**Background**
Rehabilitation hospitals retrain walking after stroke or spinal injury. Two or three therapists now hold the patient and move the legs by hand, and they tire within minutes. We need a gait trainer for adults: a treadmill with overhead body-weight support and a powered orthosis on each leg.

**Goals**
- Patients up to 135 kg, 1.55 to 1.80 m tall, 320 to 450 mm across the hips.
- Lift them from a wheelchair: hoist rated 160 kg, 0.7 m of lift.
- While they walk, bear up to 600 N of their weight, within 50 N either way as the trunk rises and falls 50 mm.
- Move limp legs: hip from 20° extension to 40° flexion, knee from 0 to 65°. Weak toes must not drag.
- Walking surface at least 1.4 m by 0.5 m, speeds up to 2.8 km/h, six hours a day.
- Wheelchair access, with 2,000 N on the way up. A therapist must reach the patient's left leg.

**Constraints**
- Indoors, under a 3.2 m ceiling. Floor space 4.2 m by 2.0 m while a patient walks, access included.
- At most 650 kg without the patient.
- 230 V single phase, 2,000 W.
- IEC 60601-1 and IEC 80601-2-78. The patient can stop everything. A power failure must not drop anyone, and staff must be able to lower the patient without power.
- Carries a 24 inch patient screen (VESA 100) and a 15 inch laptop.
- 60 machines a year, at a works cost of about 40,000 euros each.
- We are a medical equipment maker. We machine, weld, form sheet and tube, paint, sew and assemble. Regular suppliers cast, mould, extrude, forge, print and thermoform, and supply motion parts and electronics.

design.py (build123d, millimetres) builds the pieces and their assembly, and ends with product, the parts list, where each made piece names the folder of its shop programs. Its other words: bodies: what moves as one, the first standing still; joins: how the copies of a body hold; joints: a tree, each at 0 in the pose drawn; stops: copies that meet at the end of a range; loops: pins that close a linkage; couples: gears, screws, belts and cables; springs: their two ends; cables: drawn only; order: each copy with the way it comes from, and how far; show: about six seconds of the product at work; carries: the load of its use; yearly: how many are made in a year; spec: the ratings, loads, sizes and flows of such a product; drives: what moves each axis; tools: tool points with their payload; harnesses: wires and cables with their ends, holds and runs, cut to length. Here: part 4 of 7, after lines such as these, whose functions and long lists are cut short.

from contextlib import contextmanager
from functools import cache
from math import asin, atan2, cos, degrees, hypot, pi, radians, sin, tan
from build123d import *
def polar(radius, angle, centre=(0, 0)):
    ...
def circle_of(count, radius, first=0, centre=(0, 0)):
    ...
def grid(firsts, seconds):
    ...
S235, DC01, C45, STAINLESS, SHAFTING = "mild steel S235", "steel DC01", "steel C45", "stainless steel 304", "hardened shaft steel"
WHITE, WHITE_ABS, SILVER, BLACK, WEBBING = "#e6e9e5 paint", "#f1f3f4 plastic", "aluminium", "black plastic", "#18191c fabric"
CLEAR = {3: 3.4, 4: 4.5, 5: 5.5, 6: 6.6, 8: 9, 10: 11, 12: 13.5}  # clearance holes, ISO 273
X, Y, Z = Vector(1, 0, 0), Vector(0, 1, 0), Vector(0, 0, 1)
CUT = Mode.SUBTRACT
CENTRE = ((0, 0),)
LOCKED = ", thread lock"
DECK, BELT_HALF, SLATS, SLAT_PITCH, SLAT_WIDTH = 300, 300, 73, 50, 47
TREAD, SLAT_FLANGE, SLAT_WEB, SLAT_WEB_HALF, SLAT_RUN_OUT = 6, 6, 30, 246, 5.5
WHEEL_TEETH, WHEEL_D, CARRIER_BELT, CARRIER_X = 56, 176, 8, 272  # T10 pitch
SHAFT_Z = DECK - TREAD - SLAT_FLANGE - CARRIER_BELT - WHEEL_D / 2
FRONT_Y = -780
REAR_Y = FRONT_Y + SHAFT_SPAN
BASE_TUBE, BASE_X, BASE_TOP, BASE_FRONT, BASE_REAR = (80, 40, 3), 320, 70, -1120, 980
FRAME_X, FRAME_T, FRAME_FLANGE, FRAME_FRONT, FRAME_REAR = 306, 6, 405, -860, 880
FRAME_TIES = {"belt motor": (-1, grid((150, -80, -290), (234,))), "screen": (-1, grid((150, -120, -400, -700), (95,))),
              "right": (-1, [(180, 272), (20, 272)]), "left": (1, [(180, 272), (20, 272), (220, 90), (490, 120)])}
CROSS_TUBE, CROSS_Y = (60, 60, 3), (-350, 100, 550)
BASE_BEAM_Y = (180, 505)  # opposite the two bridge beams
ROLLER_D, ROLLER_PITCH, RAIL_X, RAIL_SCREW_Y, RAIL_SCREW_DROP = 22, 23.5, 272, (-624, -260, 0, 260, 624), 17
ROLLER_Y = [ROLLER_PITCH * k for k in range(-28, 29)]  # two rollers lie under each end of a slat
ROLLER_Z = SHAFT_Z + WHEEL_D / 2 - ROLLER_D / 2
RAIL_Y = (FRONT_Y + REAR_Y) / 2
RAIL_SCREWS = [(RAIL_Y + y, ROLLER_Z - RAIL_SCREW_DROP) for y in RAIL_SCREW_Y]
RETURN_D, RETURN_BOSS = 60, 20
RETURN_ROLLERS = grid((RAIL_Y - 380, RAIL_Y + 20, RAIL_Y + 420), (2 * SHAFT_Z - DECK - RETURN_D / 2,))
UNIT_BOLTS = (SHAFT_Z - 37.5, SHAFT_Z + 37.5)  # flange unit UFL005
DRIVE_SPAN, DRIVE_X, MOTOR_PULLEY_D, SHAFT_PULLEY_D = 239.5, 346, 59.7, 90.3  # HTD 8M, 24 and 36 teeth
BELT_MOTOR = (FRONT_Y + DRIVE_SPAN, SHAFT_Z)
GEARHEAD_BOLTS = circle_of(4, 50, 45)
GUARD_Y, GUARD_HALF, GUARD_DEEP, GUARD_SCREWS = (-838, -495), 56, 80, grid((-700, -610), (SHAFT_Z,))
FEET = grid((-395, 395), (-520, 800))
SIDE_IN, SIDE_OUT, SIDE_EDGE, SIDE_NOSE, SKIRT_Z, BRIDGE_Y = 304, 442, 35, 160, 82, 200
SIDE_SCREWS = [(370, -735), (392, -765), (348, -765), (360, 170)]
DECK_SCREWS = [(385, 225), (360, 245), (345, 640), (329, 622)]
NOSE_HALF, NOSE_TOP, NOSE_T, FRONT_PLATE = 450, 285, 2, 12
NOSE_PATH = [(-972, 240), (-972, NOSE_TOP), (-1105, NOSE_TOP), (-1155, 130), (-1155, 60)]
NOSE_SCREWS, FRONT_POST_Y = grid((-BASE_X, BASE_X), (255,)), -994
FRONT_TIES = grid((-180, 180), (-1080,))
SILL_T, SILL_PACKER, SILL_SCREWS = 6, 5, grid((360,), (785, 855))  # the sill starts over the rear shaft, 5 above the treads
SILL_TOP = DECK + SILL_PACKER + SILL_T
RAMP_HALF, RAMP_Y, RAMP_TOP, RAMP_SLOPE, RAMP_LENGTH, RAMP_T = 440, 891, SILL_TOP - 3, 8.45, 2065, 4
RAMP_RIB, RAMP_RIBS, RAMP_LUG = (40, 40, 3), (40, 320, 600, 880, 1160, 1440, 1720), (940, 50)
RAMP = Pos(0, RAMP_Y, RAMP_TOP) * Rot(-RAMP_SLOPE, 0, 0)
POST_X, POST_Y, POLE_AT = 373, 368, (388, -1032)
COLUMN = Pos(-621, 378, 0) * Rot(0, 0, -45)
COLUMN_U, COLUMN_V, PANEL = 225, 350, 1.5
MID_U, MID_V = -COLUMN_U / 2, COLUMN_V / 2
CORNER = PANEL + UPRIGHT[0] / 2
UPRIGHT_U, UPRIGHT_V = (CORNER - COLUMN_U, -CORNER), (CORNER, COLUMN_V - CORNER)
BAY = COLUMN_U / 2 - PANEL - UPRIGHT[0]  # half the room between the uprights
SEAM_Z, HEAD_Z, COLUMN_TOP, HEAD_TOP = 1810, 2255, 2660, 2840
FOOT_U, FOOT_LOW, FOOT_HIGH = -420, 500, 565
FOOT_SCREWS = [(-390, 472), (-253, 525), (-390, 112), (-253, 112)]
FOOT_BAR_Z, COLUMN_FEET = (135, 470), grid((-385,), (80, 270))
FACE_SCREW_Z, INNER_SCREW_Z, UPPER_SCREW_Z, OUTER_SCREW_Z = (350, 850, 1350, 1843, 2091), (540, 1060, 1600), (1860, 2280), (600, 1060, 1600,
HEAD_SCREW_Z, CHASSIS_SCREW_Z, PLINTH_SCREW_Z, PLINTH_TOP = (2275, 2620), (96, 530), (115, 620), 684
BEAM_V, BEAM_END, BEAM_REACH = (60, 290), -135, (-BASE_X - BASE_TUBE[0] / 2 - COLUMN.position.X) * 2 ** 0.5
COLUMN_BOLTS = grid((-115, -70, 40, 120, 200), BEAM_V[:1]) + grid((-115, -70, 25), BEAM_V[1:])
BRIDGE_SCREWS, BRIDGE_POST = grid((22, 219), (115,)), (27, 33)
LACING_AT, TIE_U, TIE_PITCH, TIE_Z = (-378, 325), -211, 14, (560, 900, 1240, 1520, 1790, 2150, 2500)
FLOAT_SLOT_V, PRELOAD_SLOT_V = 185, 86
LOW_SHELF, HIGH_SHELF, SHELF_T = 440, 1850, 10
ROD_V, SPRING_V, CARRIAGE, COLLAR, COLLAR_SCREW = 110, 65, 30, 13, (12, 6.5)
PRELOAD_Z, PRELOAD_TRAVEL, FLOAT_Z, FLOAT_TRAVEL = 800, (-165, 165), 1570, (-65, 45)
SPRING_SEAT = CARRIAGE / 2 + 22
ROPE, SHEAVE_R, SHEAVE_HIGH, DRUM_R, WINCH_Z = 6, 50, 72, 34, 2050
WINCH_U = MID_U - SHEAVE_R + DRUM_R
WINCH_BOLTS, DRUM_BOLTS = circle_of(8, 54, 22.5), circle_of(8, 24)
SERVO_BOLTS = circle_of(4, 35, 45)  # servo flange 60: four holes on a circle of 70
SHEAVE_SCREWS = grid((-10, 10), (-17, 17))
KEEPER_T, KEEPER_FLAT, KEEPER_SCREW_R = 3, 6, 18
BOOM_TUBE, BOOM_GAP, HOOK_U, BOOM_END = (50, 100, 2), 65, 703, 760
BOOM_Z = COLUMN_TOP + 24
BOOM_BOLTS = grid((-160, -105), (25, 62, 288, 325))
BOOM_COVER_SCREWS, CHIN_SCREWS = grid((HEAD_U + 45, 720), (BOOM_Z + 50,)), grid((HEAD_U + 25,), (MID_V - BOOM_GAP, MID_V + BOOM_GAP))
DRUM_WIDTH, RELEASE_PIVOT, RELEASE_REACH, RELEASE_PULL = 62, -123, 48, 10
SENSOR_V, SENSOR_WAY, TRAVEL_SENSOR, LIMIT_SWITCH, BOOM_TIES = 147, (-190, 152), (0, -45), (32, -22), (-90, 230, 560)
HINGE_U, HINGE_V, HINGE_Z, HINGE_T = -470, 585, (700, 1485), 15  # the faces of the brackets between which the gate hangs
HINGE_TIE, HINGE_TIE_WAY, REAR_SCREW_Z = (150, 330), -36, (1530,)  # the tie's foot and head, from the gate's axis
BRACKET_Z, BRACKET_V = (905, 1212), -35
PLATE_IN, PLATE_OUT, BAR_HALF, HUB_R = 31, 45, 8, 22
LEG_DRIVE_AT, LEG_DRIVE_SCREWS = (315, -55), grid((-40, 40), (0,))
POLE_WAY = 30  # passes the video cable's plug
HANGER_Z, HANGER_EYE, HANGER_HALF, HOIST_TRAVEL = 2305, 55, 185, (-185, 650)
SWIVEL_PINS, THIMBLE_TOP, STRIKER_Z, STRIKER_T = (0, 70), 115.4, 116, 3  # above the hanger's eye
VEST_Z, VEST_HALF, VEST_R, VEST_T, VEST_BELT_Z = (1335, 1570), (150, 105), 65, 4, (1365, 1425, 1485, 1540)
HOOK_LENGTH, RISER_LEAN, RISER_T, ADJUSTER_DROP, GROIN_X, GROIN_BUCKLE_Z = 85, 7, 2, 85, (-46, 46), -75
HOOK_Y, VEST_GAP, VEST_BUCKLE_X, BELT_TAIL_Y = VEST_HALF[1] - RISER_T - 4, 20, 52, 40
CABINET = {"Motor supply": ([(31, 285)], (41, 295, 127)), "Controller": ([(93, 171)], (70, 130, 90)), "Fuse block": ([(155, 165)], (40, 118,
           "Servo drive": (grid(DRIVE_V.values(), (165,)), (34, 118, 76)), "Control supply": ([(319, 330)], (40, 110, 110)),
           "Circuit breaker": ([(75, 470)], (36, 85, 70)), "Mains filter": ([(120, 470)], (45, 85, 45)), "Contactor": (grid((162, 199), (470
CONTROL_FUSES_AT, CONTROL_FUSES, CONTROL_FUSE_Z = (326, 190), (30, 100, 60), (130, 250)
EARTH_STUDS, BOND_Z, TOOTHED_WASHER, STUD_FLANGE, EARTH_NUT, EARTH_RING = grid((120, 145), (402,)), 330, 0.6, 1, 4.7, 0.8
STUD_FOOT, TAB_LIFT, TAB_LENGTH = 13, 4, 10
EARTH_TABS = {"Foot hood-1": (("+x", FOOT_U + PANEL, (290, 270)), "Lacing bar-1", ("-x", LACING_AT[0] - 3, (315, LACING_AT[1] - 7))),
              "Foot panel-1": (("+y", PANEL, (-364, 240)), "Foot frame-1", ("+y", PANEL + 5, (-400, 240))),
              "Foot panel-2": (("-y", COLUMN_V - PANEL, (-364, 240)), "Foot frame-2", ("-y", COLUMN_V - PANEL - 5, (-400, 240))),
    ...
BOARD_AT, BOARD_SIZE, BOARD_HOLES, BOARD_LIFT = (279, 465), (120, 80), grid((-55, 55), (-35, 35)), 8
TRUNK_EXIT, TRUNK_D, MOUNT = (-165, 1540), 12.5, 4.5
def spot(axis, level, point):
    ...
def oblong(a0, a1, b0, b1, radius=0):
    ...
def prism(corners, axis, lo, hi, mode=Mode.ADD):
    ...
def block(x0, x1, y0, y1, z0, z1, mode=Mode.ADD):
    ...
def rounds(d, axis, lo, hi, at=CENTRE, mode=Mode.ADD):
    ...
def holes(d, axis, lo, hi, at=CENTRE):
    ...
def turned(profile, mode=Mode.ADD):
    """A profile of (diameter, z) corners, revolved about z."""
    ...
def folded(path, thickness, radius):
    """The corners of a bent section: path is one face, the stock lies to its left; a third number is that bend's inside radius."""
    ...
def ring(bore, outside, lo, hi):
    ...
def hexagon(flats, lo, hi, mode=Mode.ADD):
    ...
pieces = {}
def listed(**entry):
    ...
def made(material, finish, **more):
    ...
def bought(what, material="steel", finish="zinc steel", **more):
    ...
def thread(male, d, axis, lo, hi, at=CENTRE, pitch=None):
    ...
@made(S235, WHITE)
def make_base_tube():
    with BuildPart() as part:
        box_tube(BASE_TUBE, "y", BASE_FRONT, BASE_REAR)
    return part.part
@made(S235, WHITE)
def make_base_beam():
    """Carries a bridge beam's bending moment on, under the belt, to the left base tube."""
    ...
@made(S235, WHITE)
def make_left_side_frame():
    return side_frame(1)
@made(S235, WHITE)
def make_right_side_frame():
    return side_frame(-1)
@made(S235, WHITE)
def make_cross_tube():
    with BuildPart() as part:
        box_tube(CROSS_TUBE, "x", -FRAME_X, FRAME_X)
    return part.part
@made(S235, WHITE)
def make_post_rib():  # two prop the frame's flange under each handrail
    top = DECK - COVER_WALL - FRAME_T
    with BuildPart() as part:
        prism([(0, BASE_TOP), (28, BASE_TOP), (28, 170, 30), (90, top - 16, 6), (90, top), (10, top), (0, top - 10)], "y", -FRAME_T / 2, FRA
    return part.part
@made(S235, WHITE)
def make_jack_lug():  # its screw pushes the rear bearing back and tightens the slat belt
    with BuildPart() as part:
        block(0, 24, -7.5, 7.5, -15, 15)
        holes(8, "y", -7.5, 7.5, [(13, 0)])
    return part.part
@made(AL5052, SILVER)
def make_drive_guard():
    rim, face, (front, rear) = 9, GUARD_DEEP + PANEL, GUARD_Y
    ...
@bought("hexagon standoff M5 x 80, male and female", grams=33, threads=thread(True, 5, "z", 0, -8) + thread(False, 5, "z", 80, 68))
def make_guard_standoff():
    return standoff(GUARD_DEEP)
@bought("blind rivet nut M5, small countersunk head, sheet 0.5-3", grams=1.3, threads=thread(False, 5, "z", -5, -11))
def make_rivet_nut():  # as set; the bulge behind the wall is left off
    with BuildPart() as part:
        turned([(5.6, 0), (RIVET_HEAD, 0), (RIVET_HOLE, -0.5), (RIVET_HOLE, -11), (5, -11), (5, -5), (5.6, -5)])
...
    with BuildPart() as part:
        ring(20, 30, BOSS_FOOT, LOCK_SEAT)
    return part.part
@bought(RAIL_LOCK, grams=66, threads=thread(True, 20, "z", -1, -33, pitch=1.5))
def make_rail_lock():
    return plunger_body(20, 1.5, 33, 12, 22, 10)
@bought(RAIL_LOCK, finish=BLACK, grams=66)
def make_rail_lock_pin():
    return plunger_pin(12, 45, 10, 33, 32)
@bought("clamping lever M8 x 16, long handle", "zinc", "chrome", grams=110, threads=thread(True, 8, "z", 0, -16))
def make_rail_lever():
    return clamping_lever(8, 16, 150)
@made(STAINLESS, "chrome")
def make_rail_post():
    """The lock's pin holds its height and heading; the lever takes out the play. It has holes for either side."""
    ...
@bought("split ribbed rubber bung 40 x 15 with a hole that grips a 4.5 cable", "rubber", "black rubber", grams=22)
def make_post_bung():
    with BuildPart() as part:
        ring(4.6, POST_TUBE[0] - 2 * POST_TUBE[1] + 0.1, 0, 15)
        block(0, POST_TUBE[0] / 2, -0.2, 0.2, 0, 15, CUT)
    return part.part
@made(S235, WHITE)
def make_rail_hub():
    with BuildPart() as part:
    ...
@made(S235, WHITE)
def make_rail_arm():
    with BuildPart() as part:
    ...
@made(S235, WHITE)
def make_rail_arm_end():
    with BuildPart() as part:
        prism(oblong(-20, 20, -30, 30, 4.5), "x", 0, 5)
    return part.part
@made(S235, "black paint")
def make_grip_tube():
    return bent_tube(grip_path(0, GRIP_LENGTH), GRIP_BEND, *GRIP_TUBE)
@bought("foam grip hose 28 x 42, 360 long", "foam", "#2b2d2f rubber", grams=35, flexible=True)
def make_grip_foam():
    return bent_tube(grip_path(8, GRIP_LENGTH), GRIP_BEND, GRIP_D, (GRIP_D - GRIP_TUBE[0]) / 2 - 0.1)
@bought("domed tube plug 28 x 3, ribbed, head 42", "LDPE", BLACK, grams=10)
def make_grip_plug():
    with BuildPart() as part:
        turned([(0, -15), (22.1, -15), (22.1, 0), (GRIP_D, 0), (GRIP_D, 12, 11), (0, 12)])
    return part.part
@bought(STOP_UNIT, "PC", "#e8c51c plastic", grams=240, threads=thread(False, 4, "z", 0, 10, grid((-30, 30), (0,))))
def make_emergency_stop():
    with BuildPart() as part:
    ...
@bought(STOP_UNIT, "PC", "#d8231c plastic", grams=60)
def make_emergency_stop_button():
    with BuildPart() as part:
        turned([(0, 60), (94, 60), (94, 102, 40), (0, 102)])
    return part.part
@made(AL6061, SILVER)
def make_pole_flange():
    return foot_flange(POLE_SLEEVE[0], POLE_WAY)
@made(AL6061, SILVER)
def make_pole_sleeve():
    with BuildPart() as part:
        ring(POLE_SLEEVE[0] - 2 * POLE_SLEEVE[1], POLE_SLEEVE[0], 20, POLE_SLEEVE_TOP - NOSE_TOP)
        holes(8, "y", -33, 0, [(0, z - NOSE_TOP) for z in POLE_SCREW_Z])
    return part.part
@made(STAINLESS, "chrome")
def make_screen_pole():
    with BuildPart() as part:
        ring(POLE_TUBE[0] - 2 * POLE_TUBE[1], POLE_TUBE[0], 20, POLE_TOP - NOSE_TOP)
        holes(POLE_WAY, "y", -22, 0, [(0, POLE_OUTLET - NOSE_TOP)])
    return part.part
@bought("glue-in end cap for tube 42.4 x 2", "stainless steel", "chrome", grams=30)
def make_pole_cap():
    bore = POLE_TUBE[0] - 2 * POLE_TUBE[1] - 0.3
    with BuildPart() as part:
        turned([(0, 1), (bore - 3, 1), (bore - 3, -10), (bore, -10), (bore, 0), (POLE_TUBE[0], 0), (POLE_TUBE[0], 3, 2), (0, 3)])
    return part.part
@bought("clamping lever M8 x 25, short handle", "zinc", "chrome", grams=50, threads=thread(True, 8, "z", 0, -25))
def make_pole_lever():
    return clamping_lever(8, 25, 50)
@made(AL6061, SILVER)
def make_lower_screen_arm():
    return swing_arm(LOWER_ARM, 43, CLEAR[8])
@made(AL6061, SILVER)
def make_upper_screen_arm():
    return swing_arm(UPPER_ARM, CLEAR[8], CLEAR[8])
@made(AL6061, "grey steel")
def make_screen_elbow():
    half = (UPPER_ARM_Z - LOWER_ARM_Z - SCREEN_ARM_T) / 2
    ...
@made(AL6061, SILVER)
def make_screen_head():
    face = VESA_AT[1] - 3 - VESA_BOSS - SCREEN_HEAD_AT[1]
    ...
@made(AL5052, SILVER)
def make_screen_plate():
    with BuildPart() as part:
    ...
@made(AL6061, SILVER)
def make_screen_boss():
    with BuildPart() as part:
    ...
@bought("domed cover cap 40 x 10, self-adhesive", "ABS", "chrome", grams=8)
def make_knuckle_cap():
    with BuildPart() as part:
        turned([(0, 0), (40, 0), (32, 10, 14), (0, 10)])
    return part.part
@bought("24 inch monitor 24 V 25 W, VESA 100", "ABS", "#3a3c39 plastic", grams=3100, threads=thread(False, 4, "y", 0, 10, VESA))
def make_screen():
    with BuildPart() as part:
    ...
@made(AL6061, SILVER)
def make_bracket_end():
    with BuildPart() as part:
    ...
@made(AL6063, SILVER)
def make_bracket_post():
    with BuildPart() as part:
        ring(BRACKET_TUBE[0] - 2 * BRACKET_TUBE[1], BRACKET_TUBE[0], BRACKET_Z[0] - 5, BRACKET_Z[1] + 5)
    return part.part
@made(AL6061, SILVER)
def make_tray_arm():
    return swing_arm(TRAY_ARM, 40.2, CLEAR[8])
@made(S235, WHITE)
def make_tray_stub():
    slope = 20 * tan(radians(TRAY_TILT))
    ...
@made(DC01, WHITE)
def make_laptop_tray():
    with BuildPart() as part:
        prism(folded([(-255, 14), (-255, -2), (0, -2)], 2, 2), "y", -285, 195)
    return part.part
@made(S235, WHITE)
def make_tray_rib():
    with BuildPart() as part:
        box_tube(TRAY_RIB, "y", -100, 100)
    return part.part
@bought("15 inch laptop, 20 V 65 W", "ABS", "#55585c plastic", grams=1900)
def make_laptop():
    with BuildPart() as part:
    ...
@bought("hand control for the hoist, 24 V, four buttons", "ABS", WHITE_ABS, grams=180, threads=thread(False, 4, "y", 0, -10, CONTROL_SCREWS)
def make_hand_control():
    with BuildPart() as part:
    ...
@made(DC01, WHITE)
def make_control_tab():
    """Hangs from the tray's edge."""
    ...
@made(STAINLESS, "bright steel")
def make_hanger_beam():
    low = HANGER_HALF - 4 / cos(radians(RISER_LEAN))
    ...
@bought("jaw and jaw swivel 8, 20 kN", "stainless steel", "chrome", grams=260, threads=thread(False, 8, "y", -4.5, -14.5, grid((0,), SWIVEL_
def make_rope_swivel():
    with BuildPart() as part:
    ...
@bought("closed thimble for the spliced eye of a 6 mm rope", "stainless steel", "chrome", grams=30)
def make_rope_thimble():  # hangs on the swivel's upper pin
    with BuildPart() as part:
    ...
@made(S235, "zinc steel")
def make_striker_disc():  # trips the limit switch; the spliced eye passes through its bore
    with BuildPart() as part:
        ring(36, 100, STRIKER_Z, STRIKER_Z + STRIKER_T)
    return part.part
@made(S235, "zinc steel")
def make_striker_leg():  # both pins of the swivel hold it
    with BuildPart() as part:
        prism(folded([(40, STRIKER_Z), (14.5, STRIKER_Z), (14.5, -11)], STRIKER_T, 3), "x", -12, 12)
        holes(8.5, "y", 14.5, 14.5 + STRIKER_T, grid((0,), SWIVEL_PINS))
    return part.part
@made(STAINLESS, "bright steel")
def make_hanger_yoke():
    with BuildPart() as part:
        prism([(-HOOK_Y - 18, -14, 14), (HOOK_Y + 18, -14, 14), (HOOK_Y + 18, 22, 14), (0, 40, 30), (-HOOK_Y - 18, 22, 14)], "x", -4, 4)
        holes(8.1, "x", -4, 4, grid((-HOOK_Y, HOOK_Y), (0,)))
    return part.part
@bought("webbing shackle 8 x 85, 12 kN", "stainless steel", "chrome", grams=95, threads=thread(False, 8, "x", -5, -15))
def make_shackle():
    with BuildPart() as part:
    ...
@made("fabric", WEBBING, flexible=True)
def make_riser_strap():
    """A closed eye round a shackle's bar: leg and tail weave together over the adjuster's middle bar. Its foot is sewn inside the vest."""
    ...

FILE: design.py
@bought("steel three-bar adjuster for 38 mm webbing, 10 kN", finish="blackened steel", grams=25)
def make_riser_adjuster():
    with BuildPart() as part:
        prism(oblong(-24, 24, -19, 19, 5), "y", 6.05, 9.05)
        for s in (-1, 1):
            block(-19.5, 19.5, 6, 10, s * 2.5, s * 13, CUT)
    return part.part


@made("fabric", WEBBING, flexible=True)
def make_vest():
    top, corner = VEST_Z[1] - VEST_Z[0], VEST_HALF[0] - VEST_R - 1
    with BuildPart() as part:
        band(*VEST_HALF, VEST_R, VEST_T, 0, top, VEST_GAP)
        for s in (-1, 1):
            prism([(s * VEST_GAP, top), (s * corner, top), (s * corner, top + 50, 15), (s * 45, top + 50, 25)], "y", -VEST_HALF[1] - VEST_T, -VEST_HALF[1])
    return part.part


@made("fabric", "#2c2e31 fabric", flexible=True)
def make_vest_belt():
    """Sewn to the vest's back only. Each end turns round a buckle's ladder lock and leaves a tail of 200: the girth is set from 750, with the vest's fronts lapped, to 1250."""
    x, y, bar = VEST_HALF[0] + VEST_T, VEST_HALF[1] + VEST_T, VEST_BUCKLE_X + 21.1
    half = [(x, y), (x, -y), (bar, -y, 2), (bar, -y - 14, 2), (x + 4.5, -y - 14, VEST_R + VEST_T + 2.5), (x + 4.5, BELT_TAIL_Y)]
    with BuildPart() as part:
        prism(folded([(-a, *more) for a, *more in half[::-1]] + half, 2, VEST_R + VEST_T), "z", -19, 19)
    return part.part


@made("fabric", "#2c2e31 fabric", flexible=True)
def make_chest_strap():
    """Closes a belt, between its two buckles."""
    front = -VEST_HALF[1] - VEST_T
    with BuildPart() as part:
        block(10 - VEST_BUCKLE_X, VEST_BUCKLE_X - 10, front - 2, front, -19, 19)
    return part.part


def buckle_loop(s):
    """A strap's end, round the lower (-1) or upper (1) bar of a groin buckle and sewn back on itself."""
    return [(-VEST_HALF[1] - out, GROIN_BUCKLE_Z + s * z, 3) for out, z in ((0.2, 72), (0.2, 46), (6, 31), (6, 23), (0, 23))][::-s]


@made("fabric", WEBBING, flexible=True)
def make_groin_strap():
    with BuildPart() as part:
        prism(folded([*buckle_loop(-1), (-VEST_HALF[1], -250), (VEST_HALF[1], -250), (VEST_HALF[1], 80)], 2, 100), "x", -19, 19)
    return part.part


@made("fabric", WEBBING, flexible=True)
def make_groin_tab():
    with BuildPart() as part:
        prism(folded([(-VEST_HALF[1], 80), *buckle_loop(1)], 2, 3), "x", -19, 19)
    return part.part


@bought("adjustable quick-release harness buckle for 38 mm webbing, 9 kN", "aluminium", "black anodised aluminium", grams=70)
def make_groin_buckle():
    with BuildPart() as part:
        prism(oblong(-25, 25, -30, 30, 5), "y", -8, 2)
        for s in (-1, 1):
            block(-19.5, 19.5, -8, 2, s * 17, s * 30, CUT)
        rounds(5.9, "x", -20, 20, grid((-3,), (-26, 26)))
        holes(16, "y", -8, 2, grid((-28, 28), (0,)))
    return part.part


@made("felt", "#b5613f fabric")
def make_groin_pad():
    half = VEST_HALF[1] - 2
    with BuildPart() as part:
        prism(folded([(-half, -110), (-half, -248), (half, -248), (half, -110)], 10, 90), "x", -42, 42)
    return part.part


# ---------------------------------------------------------------- electrics
def unit_screws(name):
    """Along the edge that lies clear of the uprights."""
    ((v, _), *_), (wide, high, _) = CABINET[name]
    return grid(((wide / 2 - 5) * (1 if v < 300 else -1),), (15 - high / 2, high / 2 - 15))


def cabinet_unit(name):
    wide, high, deep = CABINET[name][1]
    with BuildPart() as part:
        block(-deep, 0, -wide / 2, wide / 2, -high / 2, high / 2)
        holes(4, "x", -10, 0, unit_screws(name))
    return part.part


def in_cabinet(name, what, finish, grams):
    return bought(what, finish=finish, grams=grams, threads=thread(False, 4, "x", 0, -10, unit_screws(name)))


@in_cabinet("Motor supply", "enclosed power supply 230 V to 48 V 42 A, 2000 W, with fan, soft start and remote on", SILVER, 1950)
def make_motor_supply():
    return cabinet_unit("Motor supply")


@in_cabinet("Control supply", "power supply 230 V to 24 V 10 A, 240 W", SILVER, 700)
def make_control_supply():
    return cabinet_unit("Control supply")


@in_cabinet("Servo drive", "servo drive 48 V 25 A, 60 A peak, CANopen, with brake chopper, and a brake output fed from a separate 24 V input", BLACK, 380)
def make_servo_drive():
    return cabinet_unit("Servo drive")


@in_cabinet("Controller", "real-time motion controller 24 V 15 W, CANopen, HDMI, USB-C with power, and separate supply inputs for its I/O and its bus", "grey steel", 750)
def make_controller():
    return cabinet_unit("Controller")


@in_cabinet("Fuse block", "fused distribution block 48 V, four ways of 15, 30, 15 and 20 A, with CAN feed-through", "grey plastic", 300)
def make_fuse_block():
    return cabinet_unit("Fuse block")


@bought("fused distribution block 24 V, six ways of 5, 1, 2, 2, 2 and 2 A, with mounting ears", "PA6", "grey plastic", grams=140)
def make_control_fuse_block():
    (v, z), (wide, high, deep) = CONTROL_FUSES_AT, CONTROL_FUSES
    with BuildPart() as part:
        block(-deep, 0, -wide / 2, wide / 2, -high / 2, high / 2)
        block(-2, 0, -wide / 2, wide / 2, CONTROL_FUSE_Z[0] - z - 8, CONTROL_FUSE_Z[1] - z + 8)
        holes(CLEAR[5], "x", -2, 0, [(UPRIGHT_V[1] - v, level - z) for level in CONTROL_FUSE_Z])
    return part.part


@in_cabinet("Contactor", "contactor 50 A DC, two poles, two auxiliary make contacts 24 V 3 A and a mirror contact, coil 24 V 5 W", "grey plastic", 400)
def make_contactor():
    return cabinet_unit("Contactor")


@in_cabinet("Circuit breaker", "circuit breaker 230 V 10 A, two poles, slow", "white plastic", 240)
def make_circuit_breaker():
    return cabinet_unit("Circuit breaker")


@in_cabinet("Mains filter", "medical mains filter 250 V 10 A", "zinc steel", 260)
def make_mains_filter():
    return cabinet_unit("Mains filter")


@made("galvanised steel DX51D", "zinc steel")
def make_chassis_plate():
    with BuildPart() as part:
        prism(oblong(9, COLUMN_V - 9, 86, 545, 4), "x", 0, 2)
        holes(5.5, "x", 0, 2, grid(UPRIGHT_V, CHASSIS_SCREW_Z) + grid(UPRIGHT_V[1:], CONTROL_FUSE_Z) + EARTH_STUDS)
        holes(CLEAR[4], "x", 0, 2, [(v + dv, z + dz) for name, (spots, _) in CABINET.items() for v, z in spots for dv, dz in unit_screws(name)])
        holes(4.2, "x", 0, 2, [(BOARD_AT[0] + v, BOARD_AT[1] + z) for v, z in BOARD_HOLES])
        prism(oblong(56, 298, 250, 388, 10), "x", 0, 2, CUT)  # cable way
    return part.part


@listed(bought="STANDOFF M3x10")
def make_board_standoff():
    with BuildPart() as part:
        ring(3, 4.2, 0, 2 + BOARD_LIFT)
    return part.part


@made("FR4", "green")
def make_safety_board():
    with BuildPart() as part:
        block(-BOARD_SIZE[0] / 2, BOARD_SIZE[0] / 2, -BOARD_SIZE[1] / 2, BOARD_SIZE[1] / 2, 0, 1.6)
        holes(3.2, "z", 0, 1.6, BOARD_HOLES)
    return part.part


@bought("toroidal isolation transformer 230 V to 230 V, 2000 VA, potted, with thermal fuse and inrush limiter", "copper", BLACK, grams=14000, threads=thread(False, 6, "z", 0, 20))
def make_isolation_transformer():
    with BuildPart() as part:
        turned([(6, 0), (190, 0), (190, 95, 15), (0, 95), (0, 20), (6, 20)])
    return part.part


@bought("two-axis servo drive 48 V 2 x 6 A, 18 A peak, CANopen, with load cell and joint encoder inputs, and relays that short both motors whenever the 48 V is off", "aluminium", BLACK, grams=330,
        threads=thread(False, 5, "x", -PLATE_IN, 10 - PLATE_IN, LEG_DRIVE_SCREWS))
def make_leg_drive():
    with BuildPart() as part:
        block(-PLATE_IN, PLATE_IN - 3, -50, 50, -30, 30)
        holes(5, "x", -PLATE_IN, 10 - PLATE_IN, LEG_DRIVE_SCREWS)
    return part.part


@bought("junction box 80 x 190 x 60 with three sockets and a slow 10 A fuse for each leg, 48 V and CAN", "aluminium", WHITE, grams=650)
def make_junction_box():
    with BuildPart() as part:
        prism(oblong(-40, 40, 0, 190, 5), "y", -54, 6)
        block(-34, 34, 0, 28, 0, 3)
        holes(5.5, "z", 0, 3, grid((-24, 24), (18,)))
    return part.part


def panel_unit(bezel, body):
    """A rectangular unit that snaps into the front panel: width, height and depth before and behind it."""
    prism(oblong(-bezel[0] / 2, bezel[0] / 2, -bezel[1] / 2, bezel[1] / 2, 1.5), "y", -bezel[2], 0)
    block(-body[0] / 2, body[0] / 2, 0, body[2], -body[1] / 2, body[1] / 2)
    for s in (-1, 1):
        prism([(PANEL, s * (body[1] / 2 - 1)), (PANEL, s * (body[1] / 2 + 0.5)), (8, s * (body[1] / 2 - 1))], "x", -4, 4)


@bought("touch display 3.5 inch, 24 V 3 W, snap-in", "ABS", "#8fb4d8 plastic", grams=160)
def make_column_display():
    with BuildPart() as part:
        panel_unit((90, 73, 5), (81.8, 64.8, 28))
        block(-35, 35, -5, -4, -26, 26, CUT)
    return part.part


@bought("rocker switch 250 V 10 A, two poles, snap-in 13 x 19", "PA6", BLACK, grams=6)
def make_power_switch():
    with BuildPart() as part:
        panel_unit((15, 21, 2), (12.8, 19.2, 14))
        prism([(-2, -8), (-3, -8), (-6, 8), (-2, 8)], "x", -5, 5)
    return part.part


@bought("mains inlet IEC 60320 C20, 250 V 16 A, snap-in", "PA6", BLACK, grams=22)
def make_mains_inlet():
    with BuildPart() as part:
        panel_unit((38, 30, 3), (31.8, 24.8, 20))
        block(-14, 14, -3, 14, -10, 10, CUT)
    return part.part


@bought("cord connector IEC 60320 C19 with 3 x 1.5 mains lead", "PVC", BLACK, grams=60)
def make_mains_plug():
    with BuildPart() as part:
        block(-14, 14, -3, 14, -10, 10)
        prism(oblong(-17, 17, -14, 14, 5), "y", -32, -3)
    return part.part


def round_control(front):
    turned([(0, -30), (22, -30), (22, 0), *front])


@bought("rotary encoder with knob 50 for the unloading, 24 V, bush M22", "ABS", BLACK, grams=70, threads=thread(True, 22, "z", 0, -14, pitch=1))
def make_unloading_knob():
    with BuildPart() as part:
        round_control([(50, 0), (48, 22, 9), (0, 22)])
    return part.part


@bought("key switch 24 V 2 A with key, bush M22", "brass", "chrome", grams=70, threads=thread(True, 22, "z", 0, -14, pitch=1))
def make_key_switch():
    with BuildPart() as part:
        round_control([(40, 0), (36, 8), (22, 10), (22, 16), (0, 16)])
        prism(oblong(-12, 12, 12, 42, 8), "x", -1, 1)
    return part.part


@bought("panel nut M22x1", grams=9, threads=thread(False, 22, "z", 0, 5, pitch=1))
def make_panel_nut():
    with BuildPart() as part:
        hexagon(27, 0, 5)
        holes(22, "z", 0, 5)
    return part.part


@bought("nickel-plated gland for a 12.5 mm cable, thread M22x1", "brass", "chrome", grams=45, threads=thread(True, 22, "z", 0, -9, pitch=1))
def make_trunk_gland():
    with BuildPart() as part:
        turned([(0, -9), (22, -9), (22, 0), (24, 0), (24, 22, 5), (0, 22)])
        hexagon(27, 0, 6)
        holes(TRUNK_D + 0.1, "z", -9, 22)
    return part.part


@bought("self-adhesive cable tie mount 19 x 19", "ABS", BLACK, grams=1)
def make_tie_mount():
    with BuildPart() as part:
        prism(oblong(-9.5, 9.5, -9.5, 9.5, 2), "z", 0, 1.5)
        block(-4, 4, -4, 4, 0, MOUNT)
        block(-4, 4, -2.5, 2.5, 1.5, 3.2, CUT)
        block(-2.5, 2.5, -4, 4, 1.5, 3.2, CUT)
    return part.part


@bought("ribbed push-in cable bush 20, bore 15", "PA6", BLACK, grams=2)
def make_cable_bush():
    with BuildPart() as part:
        turned([(15, 1.5, 1), (24, 1.5), (24, 0), (20.1, 0), (20.1, -6), (15, -6, 1)])
    return part.part


@bought("ribbed push-in cable bush 30, bore 26", "PA6", BLACK, grams=4)
def make_pole_bush():
    with BuildPart() as part:
        turned([(26, 1.5, 1), (34, 1.5), (34, 0), (POLE_WAY + 0.1, 0), (POLE_WAY + 0.1, -10), (26, -10, 1)])
    return part.part


@bought("earthing weld stud M5 x 16, with a flange of 13", finish="copper", grams=2, threads=thread(True, 5, "z", STUD_FLANGE, 16))
def make_bonding_stud():  # the paint is masked round it
    with BuildPart() as part:
        turned([(0, 0), (STUD_FOOT, 0), (STUD_FOOT, STUD_FLANGE), (5, STUD_FLANGE), (5, 15.5), (4, 16), (0, 16)])
    return part.part


def earth_tab():  # the paint is masked on its blade
    with BuildPart() as part:
        rounds(STUD_FOOT, "z", 0, STUD_FLANGE)
        rounds(6, "z", 0, TAB_LIFT)
        block(-3.5, TAB_LENGTH, -3.15, 3.15, TAB_LIFT - 0.4, TAB_LIFT + 0.4)
    return part.part


@bought("stud-welded earth tab 6.3 x 0.8, angled, with a flange of 13, coppered steel", finish="copper", grams=2)
def make_earth_tab():
    return earth_tab()


@bought("stud-welded earth tab 6.3 x 0.8, angled, with a flange of 13, AlMg3", "aluminium", SILVER, grams=0.8)
def make_alloy_earth_tab():
    return earth_tab()


@bought("rubber grommet 16 x 22 x 1.5", "rubber", "black rubber", grams=3)
def make_grommet():
    with BuildPart() as part:
        turned([(16, 3), (28, 3, 2), (28, 0), (22, 0), (22, -PANEL), (26, -PANEL), (24, -4), (16, -4)])
    return part.part


@bought("toothed lock washer DIN 6798 A 5.3", grams=0.3)
def make_toothed_washer():
    with BuildPart() as part:
        ring(5.3, 10, 0, TOOTHED_WASHER)
    return part.part


# ---------------------------------------------------------------- where the pieces go, in the order of assembly
places, mounts, bodies, joins, order = {}, {}, {"frame": []}, [], []
joints, stops, loops, couples, drives, springs, cables, harnesses = [], [], [], [], [], [], [], []
benches = [order]
WORLD = Location()
INTO_RIVET_NUT = "Long panel screw", "ISO7380 M5x16"
WAYS = {"+x": X, "-x": -X, "+y": Y, "-y": -Y, "+z": Z, "-z": -Z}

class Station:
    """Fits pieces to one body. Places and ways are given in the station's own frame."""

    def __init__(self, body, frame=WORLD):
        self.body, self.frame = body, frame

    def point(self, *p):
        return list((self.frame * Pos(*p)).position)

    def way(self, way):
        return list((self.frame * Pos(WAYS[way] if isinstance(way, str) else way)).position - self.frame.position)

    def step(self, copies, way, travel):
        if isinstance(way, list):
            benches[-1].append({"put": copies, "path": [self.way(move) for move in way]})
        elif isinstance(way, str) and way not in WAYS:
            benches[-1].append({"put": copies, "in_place": way})
        else:
            benches[-1].append({"put": copies, "from": self.way(way), "travel": travel} if benches[-1] else {"put": copies})

    def place(self, name, at=WORLD):
        copies = []
        for location in at if isinstance(at, list) else [at]:
            places.setdefault(name, []).append(self.frame * location)
            copies.append(f"{name}-{len(places[name])}")
        bodies.setdefault(self.body, []).extend(copies)
        return copies

    def put(self, name, at=WORLD, way="+z", travel=150, along_with=(), **held):
        """One step. weld=[...], press=[...] and the like join each copy to those named."""
        copies = self.place(name, at)
        self.step(copies + list(along_with), way, travel)
        joins.extend([copy, other, how] for how, others in held.items() for copy in copies for other in others)
        return copies

    def screws(self, name, standard, way, level, at=CENTRE, then=()):
        pieces[name] = {"bought": standard}
        length = 10 + int(standard.partition("x")[2] or 20)
        return self.put(name, facing(way, level, at), [WAYS[way] * length, *then] if then else way, length)

    @contextmanager
    def group(self, name, way="+z", travel=300):
        benches.append([])
        yield
        steps = benches.pop()
        benches[-1].append({"group": name, "steps": steps})
        self.step(["@" + name], way, travel)

    def joint(self, name, kind, at, axis, frame=None, **more):
        """A body of that name which moves on this one, and its station."""
        joints.append({"name": name, "type": kind, "on": self.body, "moves": name, "at": self.point(at), "axis": self.way(axis), **more})
        child = Station(name, self.frame if frame is None else self.frame * frame)
        child.entry = joints[-1]
        return child

    def ends_at(self, low, high):
        stops.extend({"joint": self.body, "at": at, "between": pair} for at, pair in zip(self.entry["range"], (low, high)))


def facing(way, level, at=CENTRE):
    """Places on a face, with their z along way."""
    turn = {"+x": (0, 90, 0), "-x": (0, -90, 0), "+y": (-90, 0, 0), "-y": (90, 0, 0), "+z": (0, 0, 0), "-z": (180, 0, 0)}[way]
    return [Location(spot(way[1], level, point), turn) for point in at]


def pair(firsts, seconds, how):
    joins.extend([a, b, how] for a, b in zip(firsts, seconds, strict=True))


def tab_seat(way, level, point):
    """An earth tab's place on an upright face, with its blade downward."""
    return Plane(spot(way[1], level, point), x_dir=-Z, z_dir=WAYS[way]).location


def fit_earthed(name, at, way, travel=150):
    """A cover of the column, with the tab for its earth lead."""
    c = Station("frame", COLUMN)
    with c.group(f"{name.lower()} {len(places.get(name, ())) + 1} with tab", way, travel):
        cover = c.put(name, at)
        seat = EARTH_TABS[cover[0]][0]
        mounts[seat] = c.put("Earth tab" if pieces[name]["material"] == DC01 else "Alloy earth tab", tab_seat(*seat), seat[0], 15, weld=cover)


def fit_base():
    f = Station("frame")
    tubes = f.put("Base tube", [Pos(s * BASE_X, 0, BASE_TOP - 20) for s in (-1, 1)])
    f.put("Base beam", [Pos(0, y, BASE_TOP - 20) for y in BASE_BEAM_Y], weld=tubes)
    right = f.put("Right side frame", weld=tubes[:1])
    cross = f.put("Cross tube", [Pos(0, y, SHAFT_Z) for y in CROSS_Y], "+x", weld=right)
    left = f.put("Left side frame", way="+x", weld=tubes[1:] + cross)
    for s, way, tube, web in zip((-1, 1), ("-x", "+x"), tubes, right + left):
        face, turn = s * (FRAME_X + FRAME_T), Rot(0, 0, 90 - 90 * s)
        inward = "+x" if s < 0 else "-x"
        f.put("Rail spacer", facing(way, 0, RAIL_SCREWS), inward, weld=[web])
        f.put("Return boss", facing(inward, s * (BASE_X - BASE_TUBE[0] / 2), RETURN_ROLLERS), inward, weld=[tube])
        f.put("Jack lug", Pos(face, REAR_Y - 44, SHAFT_Z) * turn, way, weld=[web])
        f.put("Foot lug", [Pos(x, y, BASE_TOP) * Rot(0, 0, 90 - 90 * s) for x, y in FEET if x * s > 0], way, weld=[tube])
        f.put("Ramp lug", facing(way, s * (RAMP_HALF - RAMP_T), [RAMP_LUG]), way, weld=[tube])
        f.put("Post rib", [Pos(face, POST_Y + y) * turn for y in (-55, 55)], way, weld=[tube, web])
    posts = f.put("Front post", [Pos(s * BASE_X, FRONT_POST_Y) for s in (-1, 1)])
    pair(posts, tubes, "weld")
    f.put("Front plate", Pos(0, 0, NOSE_TOP - NOSE_T), weld=posts)
    for name, v in zip(("Long bridge beam", "Short bridge beam"), BEAM_V):
        bridge = Station("frame", COLUMN * Pos(0, v, BASE_TOP - 20))
        beam = bridge.put(name, way="-x", weld=tubes[:1])
        bridge.put("Crush sleeve", [Pos(u, 0, 0) for u, at in COLUMN_BOLTS if at == v], weld=beam)
    pair(f.put("Rivet nut", facing("+y", FRONT_POST_Y + 20, NOSE_SCREWS), "+y", 20), posts, "crimp")
    for s, way, web in zip((-1, 1), ("-x", "+x"), (right, left)):
        f.put("Cable bush", facing(way, s * (FRAME_X + FRAME_T), [(CROSS_Y[2], SHAFT_Z)]), way, 20, press=web)
    f.put("Levelling foot", facing("+z", 0, FEET), "-z")
    for s in (-1, 1):
        f.screws("Foot lock nut", "ISO4032 M12", "+z", BASE_TOP + 12, [(x, y) for x, y in FEET if x * s > 0], then=[X * (s * 150)])


def fit_keyed(station, name, at, way, shaft):
    """A pulley on its key, with the set screw that keeps it there; the station's z is the shaft."""
    wide = name == "Belt wheel"
    station.put("Shaft key", Pos(0, 0, (at * Pos(0, 0, 21 if wide else 20)).position.Z), "+y", 20, press=shaft)
    pulley = station.put(name, at, way)
    Station(station.body, station.frame * at).screws("Pulley set screw" + LOCKED, "ISO4026 M6x10", "-x", -22.5, [(0, 52 if wide else 33)])
    return pulley


def fit_treadmill():
    f = Station("frame")
    for s, out, inward in ((-1, "-x", "+x"), (1, "+x", "-x")):
        with f.group(f"roller rail {out}", [X * (-s * 30), Z * 150]):
            f.put("Roller rail", Pos(s * RAIL_X, RAIL_Y, ROLLER_Z))
            f.put("Track roller", facing(inward, s * (RAIL_X - 6), [(RAIL_Y + y, ROLLER_Z) for y in ROLLER_Y]), inward, 20)
        f.screws("Rail screw" + LOCKED, "ISO4762 M8x45", out, s * (FRAME_X + FRAME_T), RAIL_SCREWS)
    for name, (s, spots) in FRAME_TIES.items():
        out = "+x" if s > 0 else "-x"
        mounts[name] = f.put("Tie mount", facing(out, s * (FRAME_X + FRAME_T), spots), out, glue=["Left side frame-1" if s > 0 else "Right side frame-1"])
    mounts["front"] = f.put("Tie mount", facing("-z", NOSE_TOP - NOSE_T - FRONT_PLATE, FRONT_TIES), [Z * -5, Y * -100], glue=["Front plate-1"])
    along_x = Rot(0, 90, 0)
    output = f.joint("belt motor", "hinge", (FRAME_X, *BELT_MOTOR), X, Pos(0, *BELT_MOTOR) * along_x)
    motor_shaft = output.place("Belt motor shaft", Pos(0, 0, FRAME_X))
    motor = f.put("Belt motor", Pos(FRAME_X, *BELT_MOTOR) * along_x, [X * -140, Z * 200], along_with=motor_shaft)
    f.screws("Gearhead screw" + LOCKED, "ISO4762 M6x16", "+x", FRAME_X + FRAME_T, [(BELT_MOTOR[0] + y, SHAFT_Z + z) for y, z in GEARHEAD_BOLTS])
    wheels, axles = [], []
    for name, piece, y, way in (("belt", "Front shaft", FRONT_Y, [Y * -98, Z * 250]), ("rear shaft", "Rear shaft", REAR_Y, "+y")):
        axle = f.joint(name, "hinge", (0, y, SHAFT_Z), -X, Pos(0, y, SHAFT_Z) * along_x)
        with f.group(piece.lower() + " with wheels", way):
            axle.shaft = axle.put(piece)
            wheels += fit_keyed(axle, "Belt wheel", Pos(0, 0, -CARRIER_X - 21), "-z", axle.shaft)
            wheels += fit_keyed(axle, "Belt wheel", Pos(0, 0, CARRIER_X + 21) * Rot(0, 180, 0), "+z", axle.shaft)
        for s, out in ((-1, "-x"), (1, "+x")):
            seat = facing(out, s * (FRAME_X + FRAME_T), [(y, SHAFT_Z)])
            inner = Station(name).place("Bearing unit inner ring", seat)
            pair(inner, axle.shaft, "press")  # it slides on and is locked by its eccentric collar
            f.put("Bearing unit housing", seat, out, along_with=inner)
            pieces["Bearing unit nut"] = {"bought": "ISO4032 M8"}  # held in a spanner, between wheel and frame
            f.put("Bearing unit nut", facing("+x" if s < 0 else "-x", s * FRAME_X, grid((y,), UNIT_BOLTS)), "+y" if y > 0 else "-y", 130)
            f.screws("Bearing unit screw" + LOCKED, "ISO4762 M8x25", out, s * (FRAME_X + FRAME_T + 8), grid((y,), UNIT_BOLTS))
        axles.append(axle)
    large = fit_keyed(axles[0], "Shaft pulley", Pos(0, 0, DRIVE_X), "+z", axles[0].shaft)
    small = fit_keyed(output, "Gearhead pulley", Pos(0, 0, DRIVE_X), "+z", motor_shaft)
    drive_belt = f.put("Drive belt", Pos(DRIVE_X, FRONT_Y, SHAFT_Z) * along_x, "wound")
    slat_belts = f.put("Slat belt", [Pos(s * CARRIER_X, FRONT_Y, SHAFT_Z) * along_x for s in (-1, 1)], "wound")
    for s in (-1, 1):
        f.screws("Jack screw" + LOCKED, "ISO4762 M8x35", "-y", REAR_Y - 63, [(s * (FRAME_X + FRAME_T + 13), SHAFT_Z)], then=[X * (s * 200)])
    f.put("Guard standoff", facing("+x", FRAME_X + FRAME_T, GUARD_SCREWS), "+x")
    f.put("Drive guard", Pos(FRAME_X + FRAME_T, 0, SHAFT_Z), "+x")
    f.screws("Panel screw", "ISO7380 M5x10", "+x", FRAME_X + FRAME_T + GUARD_DEEP + PANEL, GUARD_SCREWS)
    couples.append({"follows": "belt motor", "drive": "belt", "between": small + large, "belt": drive_belt[0]})
    couples.append({"follows": "rear shaft", "drive": "belt", "between": [wheels[2], wheels[0]], "belt": slat_belts[0]})
    drives.append({"joint": "belt", "by": motor + motor_shaft, "rated": 42, "peak": 110, "speed": 572})  # 3.2 km/h
    # The slats run round with their belts; both are listed with the frame
    faces = {}  # slats that face the same way go on in one step
    for k in range(SLATS):
        seat = Pos(0, FRONT_Y, SHAFT_Z) * slat_seat(k)
        faces.setdefault(tuple(round(v, 6) + 0.0 for v in Plane(seat).z_dir), []).append(seat)
    pieces["Slat screw" + LOCKED] = {"bought": "ISO10642 M5x12"}
    for way, seats in sorted(faces.items(), key=lambda face: face[0][2]):
        path = [Z * -6, Y * 2000] if way[2] == -1 else [Vector(way) * 6, Y * (120 if way[1] > 0 else -115 - 95 * way[1] - 40), Z * 250] if way[2] < 0 else Vector(way)
        slats = f.put("Slat", seats, path, 50)
        f.put("Slat screw" + LOCKED, [seat * Pos(s * CARRIER_X, 0, SLAT_FLANGE) for seat in seats for s in (-1, 1)], Vector(way), 20)
        pair(f.put("Slat tread", [seat * Pos(0, 0, SLAT_FLANGE) for seat in seats], path, 20), slats, "glue")
    for s, inward in ((-1, "+x"), (1, "-x")):
        f.put("Return roller", facing(inward, s * (BASE_X - BASE_TUBE[0] / 2 - RETURN_BOSS), RETURN_ROLLERS), [X * (-s * 20), Z * -150])


def fit_treadmill_covers():
    f = Station("frame")
    f.put("Left deck cover")
    Station("frame", COLUMN).put("Bridge cover", way=[Z * 225, X * 500])
    Station("frame", COLUMN).screws("Panel screw", "ISO7380 M5x10", "-y", 0, BRIDGE_SCREWS)
    Station("frame", COLUMN).screws("Panel screw", "ISO7380 M5x10", "+z", DECK, [BRIDGE_POST])
    f.screws("Panel screw", "ISO7380 M5x10", "+z", DECK, [(s * x, y) for s in (-1, 1) for x, y in DECK_SCREWS])
    f.put("Sill packer", [Pos(s * SILL_SCREWS[0][0], 0, DECK) for s in (-1, 1)], [Z * 20, Y * 400])
    f.put("Rear sill", way=[Z * 80, Y * 400])
    f.screws("Sill screw", "ISO7380 M5x20", "+z", SILL_TOP, [(s * x, y) for s in (-1, 1) for x, y in SILL_SCREWS], then=[Y * 400])
    with f.group("front cover"):
        cover = f.put("Front cover")
        f.put("Front cover end", Pos(-NOSE_HALF, 0, 0), "-x", weld=cover)
        f.put("Front cover end", Pos(NOSE_HALF - NOSE_T, 0, 0), "+x", weld=cover)
    f.screws(*INTO_RIVET_NUT, "+y", NOSE_PATH[0][0], NOSE_SCREWS)
    r = Station("frame", RAMP)
    with f.group("ramp", "+y"):
        plate = r.put("Ramp plate")
        r.put("Ramp rib", [Pos(0, y, -RAMP_T - 20) for y in RAMP_RIBS], "-z", 320, weld=plate)
        r.put("Ramp mat", glue=plate)
        r.put("Ramp kerb", [Pos(s * (RAMP_HALF - 24.5), 0, 0) for s in (-1, 1)], glue=plate)
    for s, out in ((-1, "-x"), (1, "+x")):
        f.screws("Ramp screw", "ISO7380 M8x16", out, s * RAMP_HALF, [RAMP_LUG])


def fit_column_frame():
    c = Station("frame", COLUMN)
    with c.group("column frame", "-x", 600):
        base = c.put("Column base", Pos(0, 0, SKIRT_Z))
        c.put("Bridge lug", weld=base)
        c.put("Bridge post", Pos(*BRIDGE_POST), weld=base)
        (outer, inner), (front, rear) = UPRIGHT_U, UPRIGHT_V
        lefts = c.put("Left upright", [Pos(outer, front) * Rot(0, 0, 180), Pos(inner, rear)], weld=base)
        rights = c.put("Right upright", [Pos(inner, front), Pos(outer, rear) * Rot(0, 0, 180)], weld=base)
        c.put("Low shelf", Pos(MID_U, MID_V, LOW_SHELF), "-y", 400, weld=lefts + rights)
        shelf = c.put("High shelf", Pos(MID_U, MID_V, HIGH_SHELF), "-y", 400, weld=lefts + rights)
        c.put("Winch plate", Pos(WINCH_U, MID_V + 29, WINCH_Z), "+x", 300, weld=shelf)
        c.put("Column top", Pos(0, 0, COLUMN_TOP), weld=lefts + rights)
        for name, z in (("Latch bracket", HINGE_Z[0] - HINGE_T), ("Hinge bracket", HINGE_Z[1])):
            c.put(name, Pos(HINGE_U, HINGE_V, z), "+y", weld=[lefts[1], rights[1]])
        c.put("Hinge tie", Pos(HINGE_U, HINGE_V) * Rot(0, 0, HINGE_TIE_WAY), "+y", weld=["Latch bracket-1", "Hinge bracket-1"])
        c.put("Bracket rung", [Pos(MID_U, PANEL, z) for z in BRACKET_Z], "-y", weld=[lefts[0], rights[0]])
        c.put("Tie bar", [Pos(TIE_U, 0, z) for z in TIE_Z], "-x", weld=[lefts[0], rights[1]])
        frames = c.put("Foot frame", [Pos(0, v, 0) for v in (PANEL, COLUMN_V - PANEL - 5)], weld=base)
        c.put("Lacing bar", Pos(LACING_AT[0], 0, LACING_AT[1]), "-x", weld=frames)
        c.put("Foot bar", [Pos(FOOT_U + PANEL, 0, z) for z in FOOT_BAR_Z], "-x", weld=frames)
        c.put("Bonding stud", facing("-x", MID_U + BAY, [(CORNER, BOND_Z)]), "-x", 20, weld=rights[:1])
        for way, face, across, tubes, levels in (("-y", PANEL, UPRIGHT_U, (lefts[0], rights[0]), FACE_SCREW_Z + HEAD_SCREW_Z),
                                                 ("+y", COLUMN_V - PANEL, UPRIGHT_U, (rights[1], lefts[1]), FACE_SCREW_Z[1:] + HEAD_SCREW_Z + PLINTH_SCREW_Z + REAR_SCREW_Z),
                                                 ("+x", -PANEL, UPRIGHT_V, (rights[0], lefts[1]), INNER_SCREW_Z + UPPER_SCREW_Z),
                                                 ("-x", PANEL - COLUMN_U, UPRIGHT_V, (lefts[0], rights[1]), OUTER_SCREW_Z + CHASSIS_SCREW_Z)):
            pair(c.put("Rivet nut", facing(way, face, grid(across, levels)), way, 20), [tube for tube in tubes for _ in levels], "crimp")
        c.put("Rivet nut", facing("-x", PANEL - COLUMN_U, grid(UPRIGHT_V[1:], CONTROL_FUSE_Z)), "-x", 20, crimp=rights[1:])
        for _, host, seat in EARTH_TABS.values():
            mounts[seat] = c.put("Earth tab", tab_seat(*seat), seat[0], 15, weld=[host])
        c.put("Levelling foot", facing("+z", 0, COLUMN_FEET), "-z")
        c.screws("Foot lock nut", "ISO4032 M12", "+z", SKIRT_Z, COLUMN_FEET, then=[Z * 60, X * -150])
    c.screws("Column bolt", "ISO4762 M12x70", "+z", SKIRT_Z, COLUMN_BOLTS, then=[Z * 90, X * -700])
    c.screws("Column nut", "ISO4032 M12", "-z", BASE_TOP - 40, COLUMN_BOLTS)


def fit_sheave(station, name, foot, under, lean=0, cheeks="Sheave block", axle="Sheave axle"):
    """A sheave in its block, which is screwed on from below through a plate so thick. lean: the middle of the rope's wrap, from the top."""
    s = Station(station.body, station.frame * Pos(*foot))
    wheel = s.joint(name, "hinge", (0, 0, SHEAVE_HIGH), Y, Pos(0, -0.5, SHEAVE_HIGH) * Rot(90, 0, 0))
    hub = Station(s.body, s.frame * Pos(0, 0, SHEAVE_HIGH) * Rot(0, lean, 0))
    with s.group(name + " block"):
        s.put(cheeks)
        with s.group(name):
            pulley = wheel.put("Sheave")
            for way, z in (("+z", 6), ("-z", -6)):
                wheel.put("Sheave bearing", facing(way, z), way, press=pulley)
        hub.put(axle, facing("+y", 25), "+y")
        if lean:  # under the moving sheave the block's floor keeps the rope in
            hub.put("Rope keeper", travel=30)
            hub.screws("Keeper screw" + LOCKED, "ISO4762 M5x12", "-y", -25 - KEEPER_T, [polar(KEEPER_SCREW_R, a) for a in (45, 135)])
    s.screws(*(("Long block screw", "ISO4762 M6x40") if under > 12 else ("Block screw", "ISO4762 M6x25")), "-z", -under, SHEAVE_SCREWS)


def fit_weight_support():
    c, m = Station("frame", COLUMN), Station("frame", COLUMN * Pos(MID_U, MID_V))
    rods, eyes, half = grid((0,), (-ROD_V, ROD_V)), grid((0,), (-SPRING_V, SPRING_V)), CARRIAGE / 2
    preload = m.joint("preload", "slide", (0, ROD_V, PRELOAD_Z), Z, Pos(0, 0, PRELOAD_Z), range=PRELOAD_TRAVEL)
    unloading = m.joint("unloading", "slide", (0, ROD_V, FLOAT_Z), Z, Pos(0, 0, FLOAT_Z), range=FLOAT_TRAVEL, holds_by="load")
    spindle = m.joint("preload screw", "hinge", (0, 0, LOW_SHELF - 30), Z)

    def collars(z):
        fitted = m.put("Stop collar", facing("+z", z, rods), travel=HIGH_SHELF - z + 20)
        pair(fitted, guides, "clamp")
        for _, v in rods:
            m.screws("Collar screw", "ISO4762 M5x12", "+y", v + 4, [(COLLAR_SCREW[0], z + COLLAR_SCREW[1])])
        return fitted[:1]

    with m.group("unloader", [X * 160, Z * 100, X * 300]):
        guides = m.put("Guide rod", facing("+z", LOW_SHELF + 2, rods))
        for slide, name, z, up in ((preload, "Preload plate", PRELOAD_Z, "+z"), (unloading, "Pulley plate", FLOAT_Z, "-z")):
            low = collars(z + slide.entry["range"][0] - half - COLLAR)
            with m.group(name.lower(), travel=1700):
                plate = slide.put(name)
                slide.put("Carriage bush", facing("+z", 0, rods), press=plate)
                slide.put("Spring anchor", facing(up, half * WAYS[up].Z, eyes), up)
                if slide is preload:
                    screw = spindle.place("Preload screw", Pos(0, 0, LOW_SHELF - SHELF_T))
                    nut = slide.place("Preload nut", facing("-z", -half))
                    motor = m.put("Preload motor", Pos(0, 0, LOW_SHELF - SHELF_T), "-z", 300, along_with=screw + nut)
                    slide.screws("Ball nut screw" + LOCKED, "ISO4762 M5x20", "-z", -half - 10, circle_of(4, 19, 45), then=[X * 100])
                else:
                    fit_sheave(slide, "moving sheave", (0, 0, half), CARRIAGE)
            slide.ends_at(plate + low, plate + collars(z + slide.entry["range"][1] + half))
        for way, z, inward in (("+z", LOW_SHELF, 1), ("-z", HIGH_SHELF, -1)):
            for seat in facing(way, z, rods):
                end = Station("frame", m.frame * seat)
                end.put("Rod support", way="-z", travel=40)
                end.screws("Pulley set screw" + LOCKED, "ISO4026 M6x10", "-y", -18, [(0, 17)])
    for u, (way, z) in grid((-28, 28), (("+z", LOW_SHELF + 8), ("-z", HIGH_SHELF - 8))):
        m.screws("Rod support screw", "ISO4762 M6x16", way, z, grid((u,), (-ROD_V, ROD_V)), then=[X * (7 * u), Z * 100, X * (8 * u)])
    m.screws("Preload motor screw", "ISO4762 M5x20", "+z", LOW_SHELF, SERVO_BOLTS, then=[X * 300])
    for copy, (u, v) in zip(preload.put("Unloading spring", facing("+z", SPRING_SEAT, eyes), "+x"), eyes):
        springs.append({"copy": copy, "from": ["preload", preload.point(u, v, SPRING_SEAT)], "to": ["unloading", unloading.point(u, v, -SPRING_SEAT)]})
    preload.put("Pointer", Pos(0, PRELOAD_SLOT_V - MID_V), "+x", glue=["Preload plate-1"])
    unloading.put("Pointer", Pos(0, FLOAT_SLOT_V - MID_V), "+x", glue=["Pulley plate-1"])
    preload.entry["holds_by"] = nut + screw  # a ball screw doesn't lock itself: the motor's brake holds it
    couples.append({"follows": "preload screw", "drive": "preload", "ratio": -360 / 5, "between": screw + nut, "unit": True})
    drives.append({"joint": "preload", "by": motor + screw, "rated": 1430, "peak": 3000, "speed": 20, "brake": True})

    m.put("Travel sensor", Pos(*TRAVEL_SENSOR, HIGH_SHELF), [Z * 20, X * 200])
    m.put("Sensor nut", Pos(*TRAVEL_SENSOR, HIGH_SHELF + SHELF_T), [Z * 50, X * 200])

    seat = Pos(WINCH_U, MID_V + 39, WINCH_Z) * Rot(90, 0, 0)
    winch = c.joint("winch", "hinge", (WINCH_U, MID_V + 35, WINCH_Z), -Y, seat, range=[round(degrees(mm / DRUM_R)) for mm in HOIST_TRAVEL])
    output = winch.place("Winch output")
    release = Station("frame", c.frame * seat).joint("brake release", "hinge", (0, 0, RELEASE_PIVOT), X, Pos(0, 0, RELEASE_PIVOT), range=[0, RELEASE_PULL], holds_by="hand")
    motor = c.put("Winch motor", seat, [Y * 30, X * (MID_U - WINCH_U), Y * 300], along_with=output + release.place("Brake release"))
    c.screws("Winch screw", "ISO4762 M6x20", "+y", MID_V + 49, [(WINCH_U + u, WINCH_Z + z) for u, z in WINCH_BOLTS])
    drum = winch.put("Winch drum", Pos(0, 0, 14), travel=300)
    winch.screws("Drum screw" + LOCKED, "ISO4762 M6x70", "+z", 14 + DRUM_WIDTH, DRUM_BOLTS)
    couples.append({"follows": "hoist", "drive": "winch", "ratio": radians(DRUM_R), "drum": drum[0]})
    drives.append({"joint": "winch", "by": motor + output, "rated": 67, "peak": 157, "speed": 70, "brake": True})  # 160 kg ask 53 N m; 42 mm/s

    with c.group("boom"):
        flange = c.put("Boom flange", Pos(0, 0, BOOM_Z - 12))
        tubes = c.put("Boom tube", [Pos(0, MID_V + s * BOOM_GAP, BOOM_Z + 50) for s in (-1, 1)], weld=flange)
        tip = c.put("Boom tip", Pos(HOOK_U, MID_V, BOOM_Z), "-z", weld=tubes)
        c.put("Rope fairlead", Pos(HOOK_U, MID_V, BOOM_Z), press=tip)
        pair(c.put("Rivet nut", facing("-z", BOOM_Z, CHIN_SCREWS), "-z", 20), tubes, "crimp")
        for way, s, tube in zip(("-y", "+y"), (-1, 1), tubes):
            c.put("Rivet nut", facing(way, MID_V + s * (BOOM_GAP + BOOM_TUBE[0] / 2), BOOM_COVER_SCREWS), way, 20, crimp=[tube])
        fit_sheave(c, "head sheave", (MID_U + 2 * SHEAVE_R, MID_V, BOOM_Z), 12, -45, "Load pin block", "Load pin")
        fit_sheave(c, "tip sheave", (HOOK_U - SHEAVE_R, MID_V, BOOM_Z), 10, 45)
        switch = Pos(HOOK_U, MID_V, BOOM_Z) * Pos(*LIMIT_SWITCH)
        c.put("Limit switch", switch * Pos(0, 0, -10))
        c.put("Sensor nut", switch)
        mounts["boom"] = c.put("Tie mount", facing("+y", MID_V - BOOM_GAP + BOOM_TUBE[0] / 2, grid(BOOM_TIES, (BOOM_Z + 70,))), [Y * 5, Z * 100], glue=tubes[:1])
    c.screws("Boom bolt", "ISO4762 M12x25", "+z", BOOM_Z, BOOM_BOLTS)
    low, top = FLOAT_Z + half + SHEAVE_HIGH, BOOM_Z + SHEAVE_HIGH
    rope = [("frame", MID_U - SHEAVE_R, WINCH_Z, -Z), ("unloading", MID_U - SHEAVE_R, low, -Z), ("unloading", MID_U, low - SHEAVE_R, X),
            ("unloading", MID_U + SHEAVE_R, low, Z), ("frame", MID_U + SHEAVE_R, top, Z), ("frame", MID_U + 2 * SHEAVE_R, top + SHEAVE_R, X),
            ("frame", HOOK_U - SHEAVE_R, top + SHEAVE_R, X), ("frame", HOOK_U, top, -Z), ("frame", HOOK_U, BOOM_Z, -Z),
            ("hoist", HOOK_U, HANGER_Z + HANGER_EYE + THIMBLE_TOP, -Z)]
    for stretch in (rope[:-1], rope[-2:]):  # one HMPE rope of 20 kN in a polyester jacket; drawn in two stretches
        cables.append({"d": ROPE, "finish": "white polyester", "through": [[body, c.point(u, MID_V, z), c.way(way)] for body, u, z, way in stretch]})


def fit_column_covers():
    c = Station("frame", COLUMN)
    fit_earthed("Inner panel", WORLD, [X * 8, Z * 40, X * 200])
    c.put("Upper panel", way="+x")
    c.screws(*INTO_RIVET_NUT, "+x", 0, grid(UPRIGHT_V, INNER_SCREW_Z + UPPER_SCREW_Z))
    c.put("Boom cover", Pos(0, MID_V, BOOM_Z))
    for way, s in (("-y", -1), ("+y", 1)):
        c.screws(*INTO_RIVET_NUT, way, MID_V + s * (BOOM_GAP + BOOM_TUBE[0] / 2 + PANEL), BOOM_COVER_SCREWS)
    with c.group("head", travel=500):
        hood = c.put("Head hood")
        c.put("Head side", Pos(0, -2, 0), "-y", weld=hood)
        c.put("Head side", Pos(0, COLUMN_V, 0), "+y", weld=hood)
    c.screws(*INTO_RIVET_NUT, "-y", -2, grid(UPRIGHT_U, HEAD_SCREW_Z))
    c.screws(*INTO_RIVET_NUT, "+y", COLUMN_V + 2, grid(UPRIGHT_U, HEAD_SCREW_Z))
    c.put("Head chin", way=[Z * -20, X * 300])
    c.screws(*INTO_RIVET_NUT, "-z", BOOM_Z - 2, CHIN_SCREWS)


def fit_service_covers():
    f, c = Station("frame"), Station("frame", COLUMN)
    f.put("Left side cover", way=[Z * 20, X * 300])
    f.put("Right side cover", way=[Z * 20, X * -300])
    f.screws("Panel screw", "ISO7380 M5x10", "+z", DECK, [(s * x, y) for s in (-1, 1) for x, y in SIDE_SCREWS])
    fit_earthed("Outer panel", Pos(-COLUMN_U, 0, 0), "-x")
    c.screws(*INTO_RIVET_NUT, "-x", -COLUMN_U, grid(UPRIGHT_V, OUTER_SCREW_Z))
    fit_earthed("Foot hood", WORLD, [X * -10, Z * 500])
    c.screws("Panel screw", "ISO7380 M5x10", "-x", FOOT_U, grid((40, COLUMN_V - 40), FOOT_BAR_Z))
    for way, face, s in (("-y", 0, -1), ("+y", COLUMN_V, 1)):
        fit_earthed("Foot panel", Pos(0, min(face, face - s * PANEL), 0), way, 40)
        c.screws("Panel screw", "ISO7380 M5x10", way, face, FOOT_SCREWS)


def fit_plunger(host, name, joint, seat, travel, then=()):
    """An index plunger: the body is screwed into its host, the pin slides in it."""
    at = Station(host.body, host.frame * seat)
    pin = at.joint(joint, "slide", (0, 0, 0), Z, range=[0, travel]).place(name + " pin")
    at.put(name, way=[Z * 50, *then] if then else "+z", travel=40, along_with=pin)
    return pin
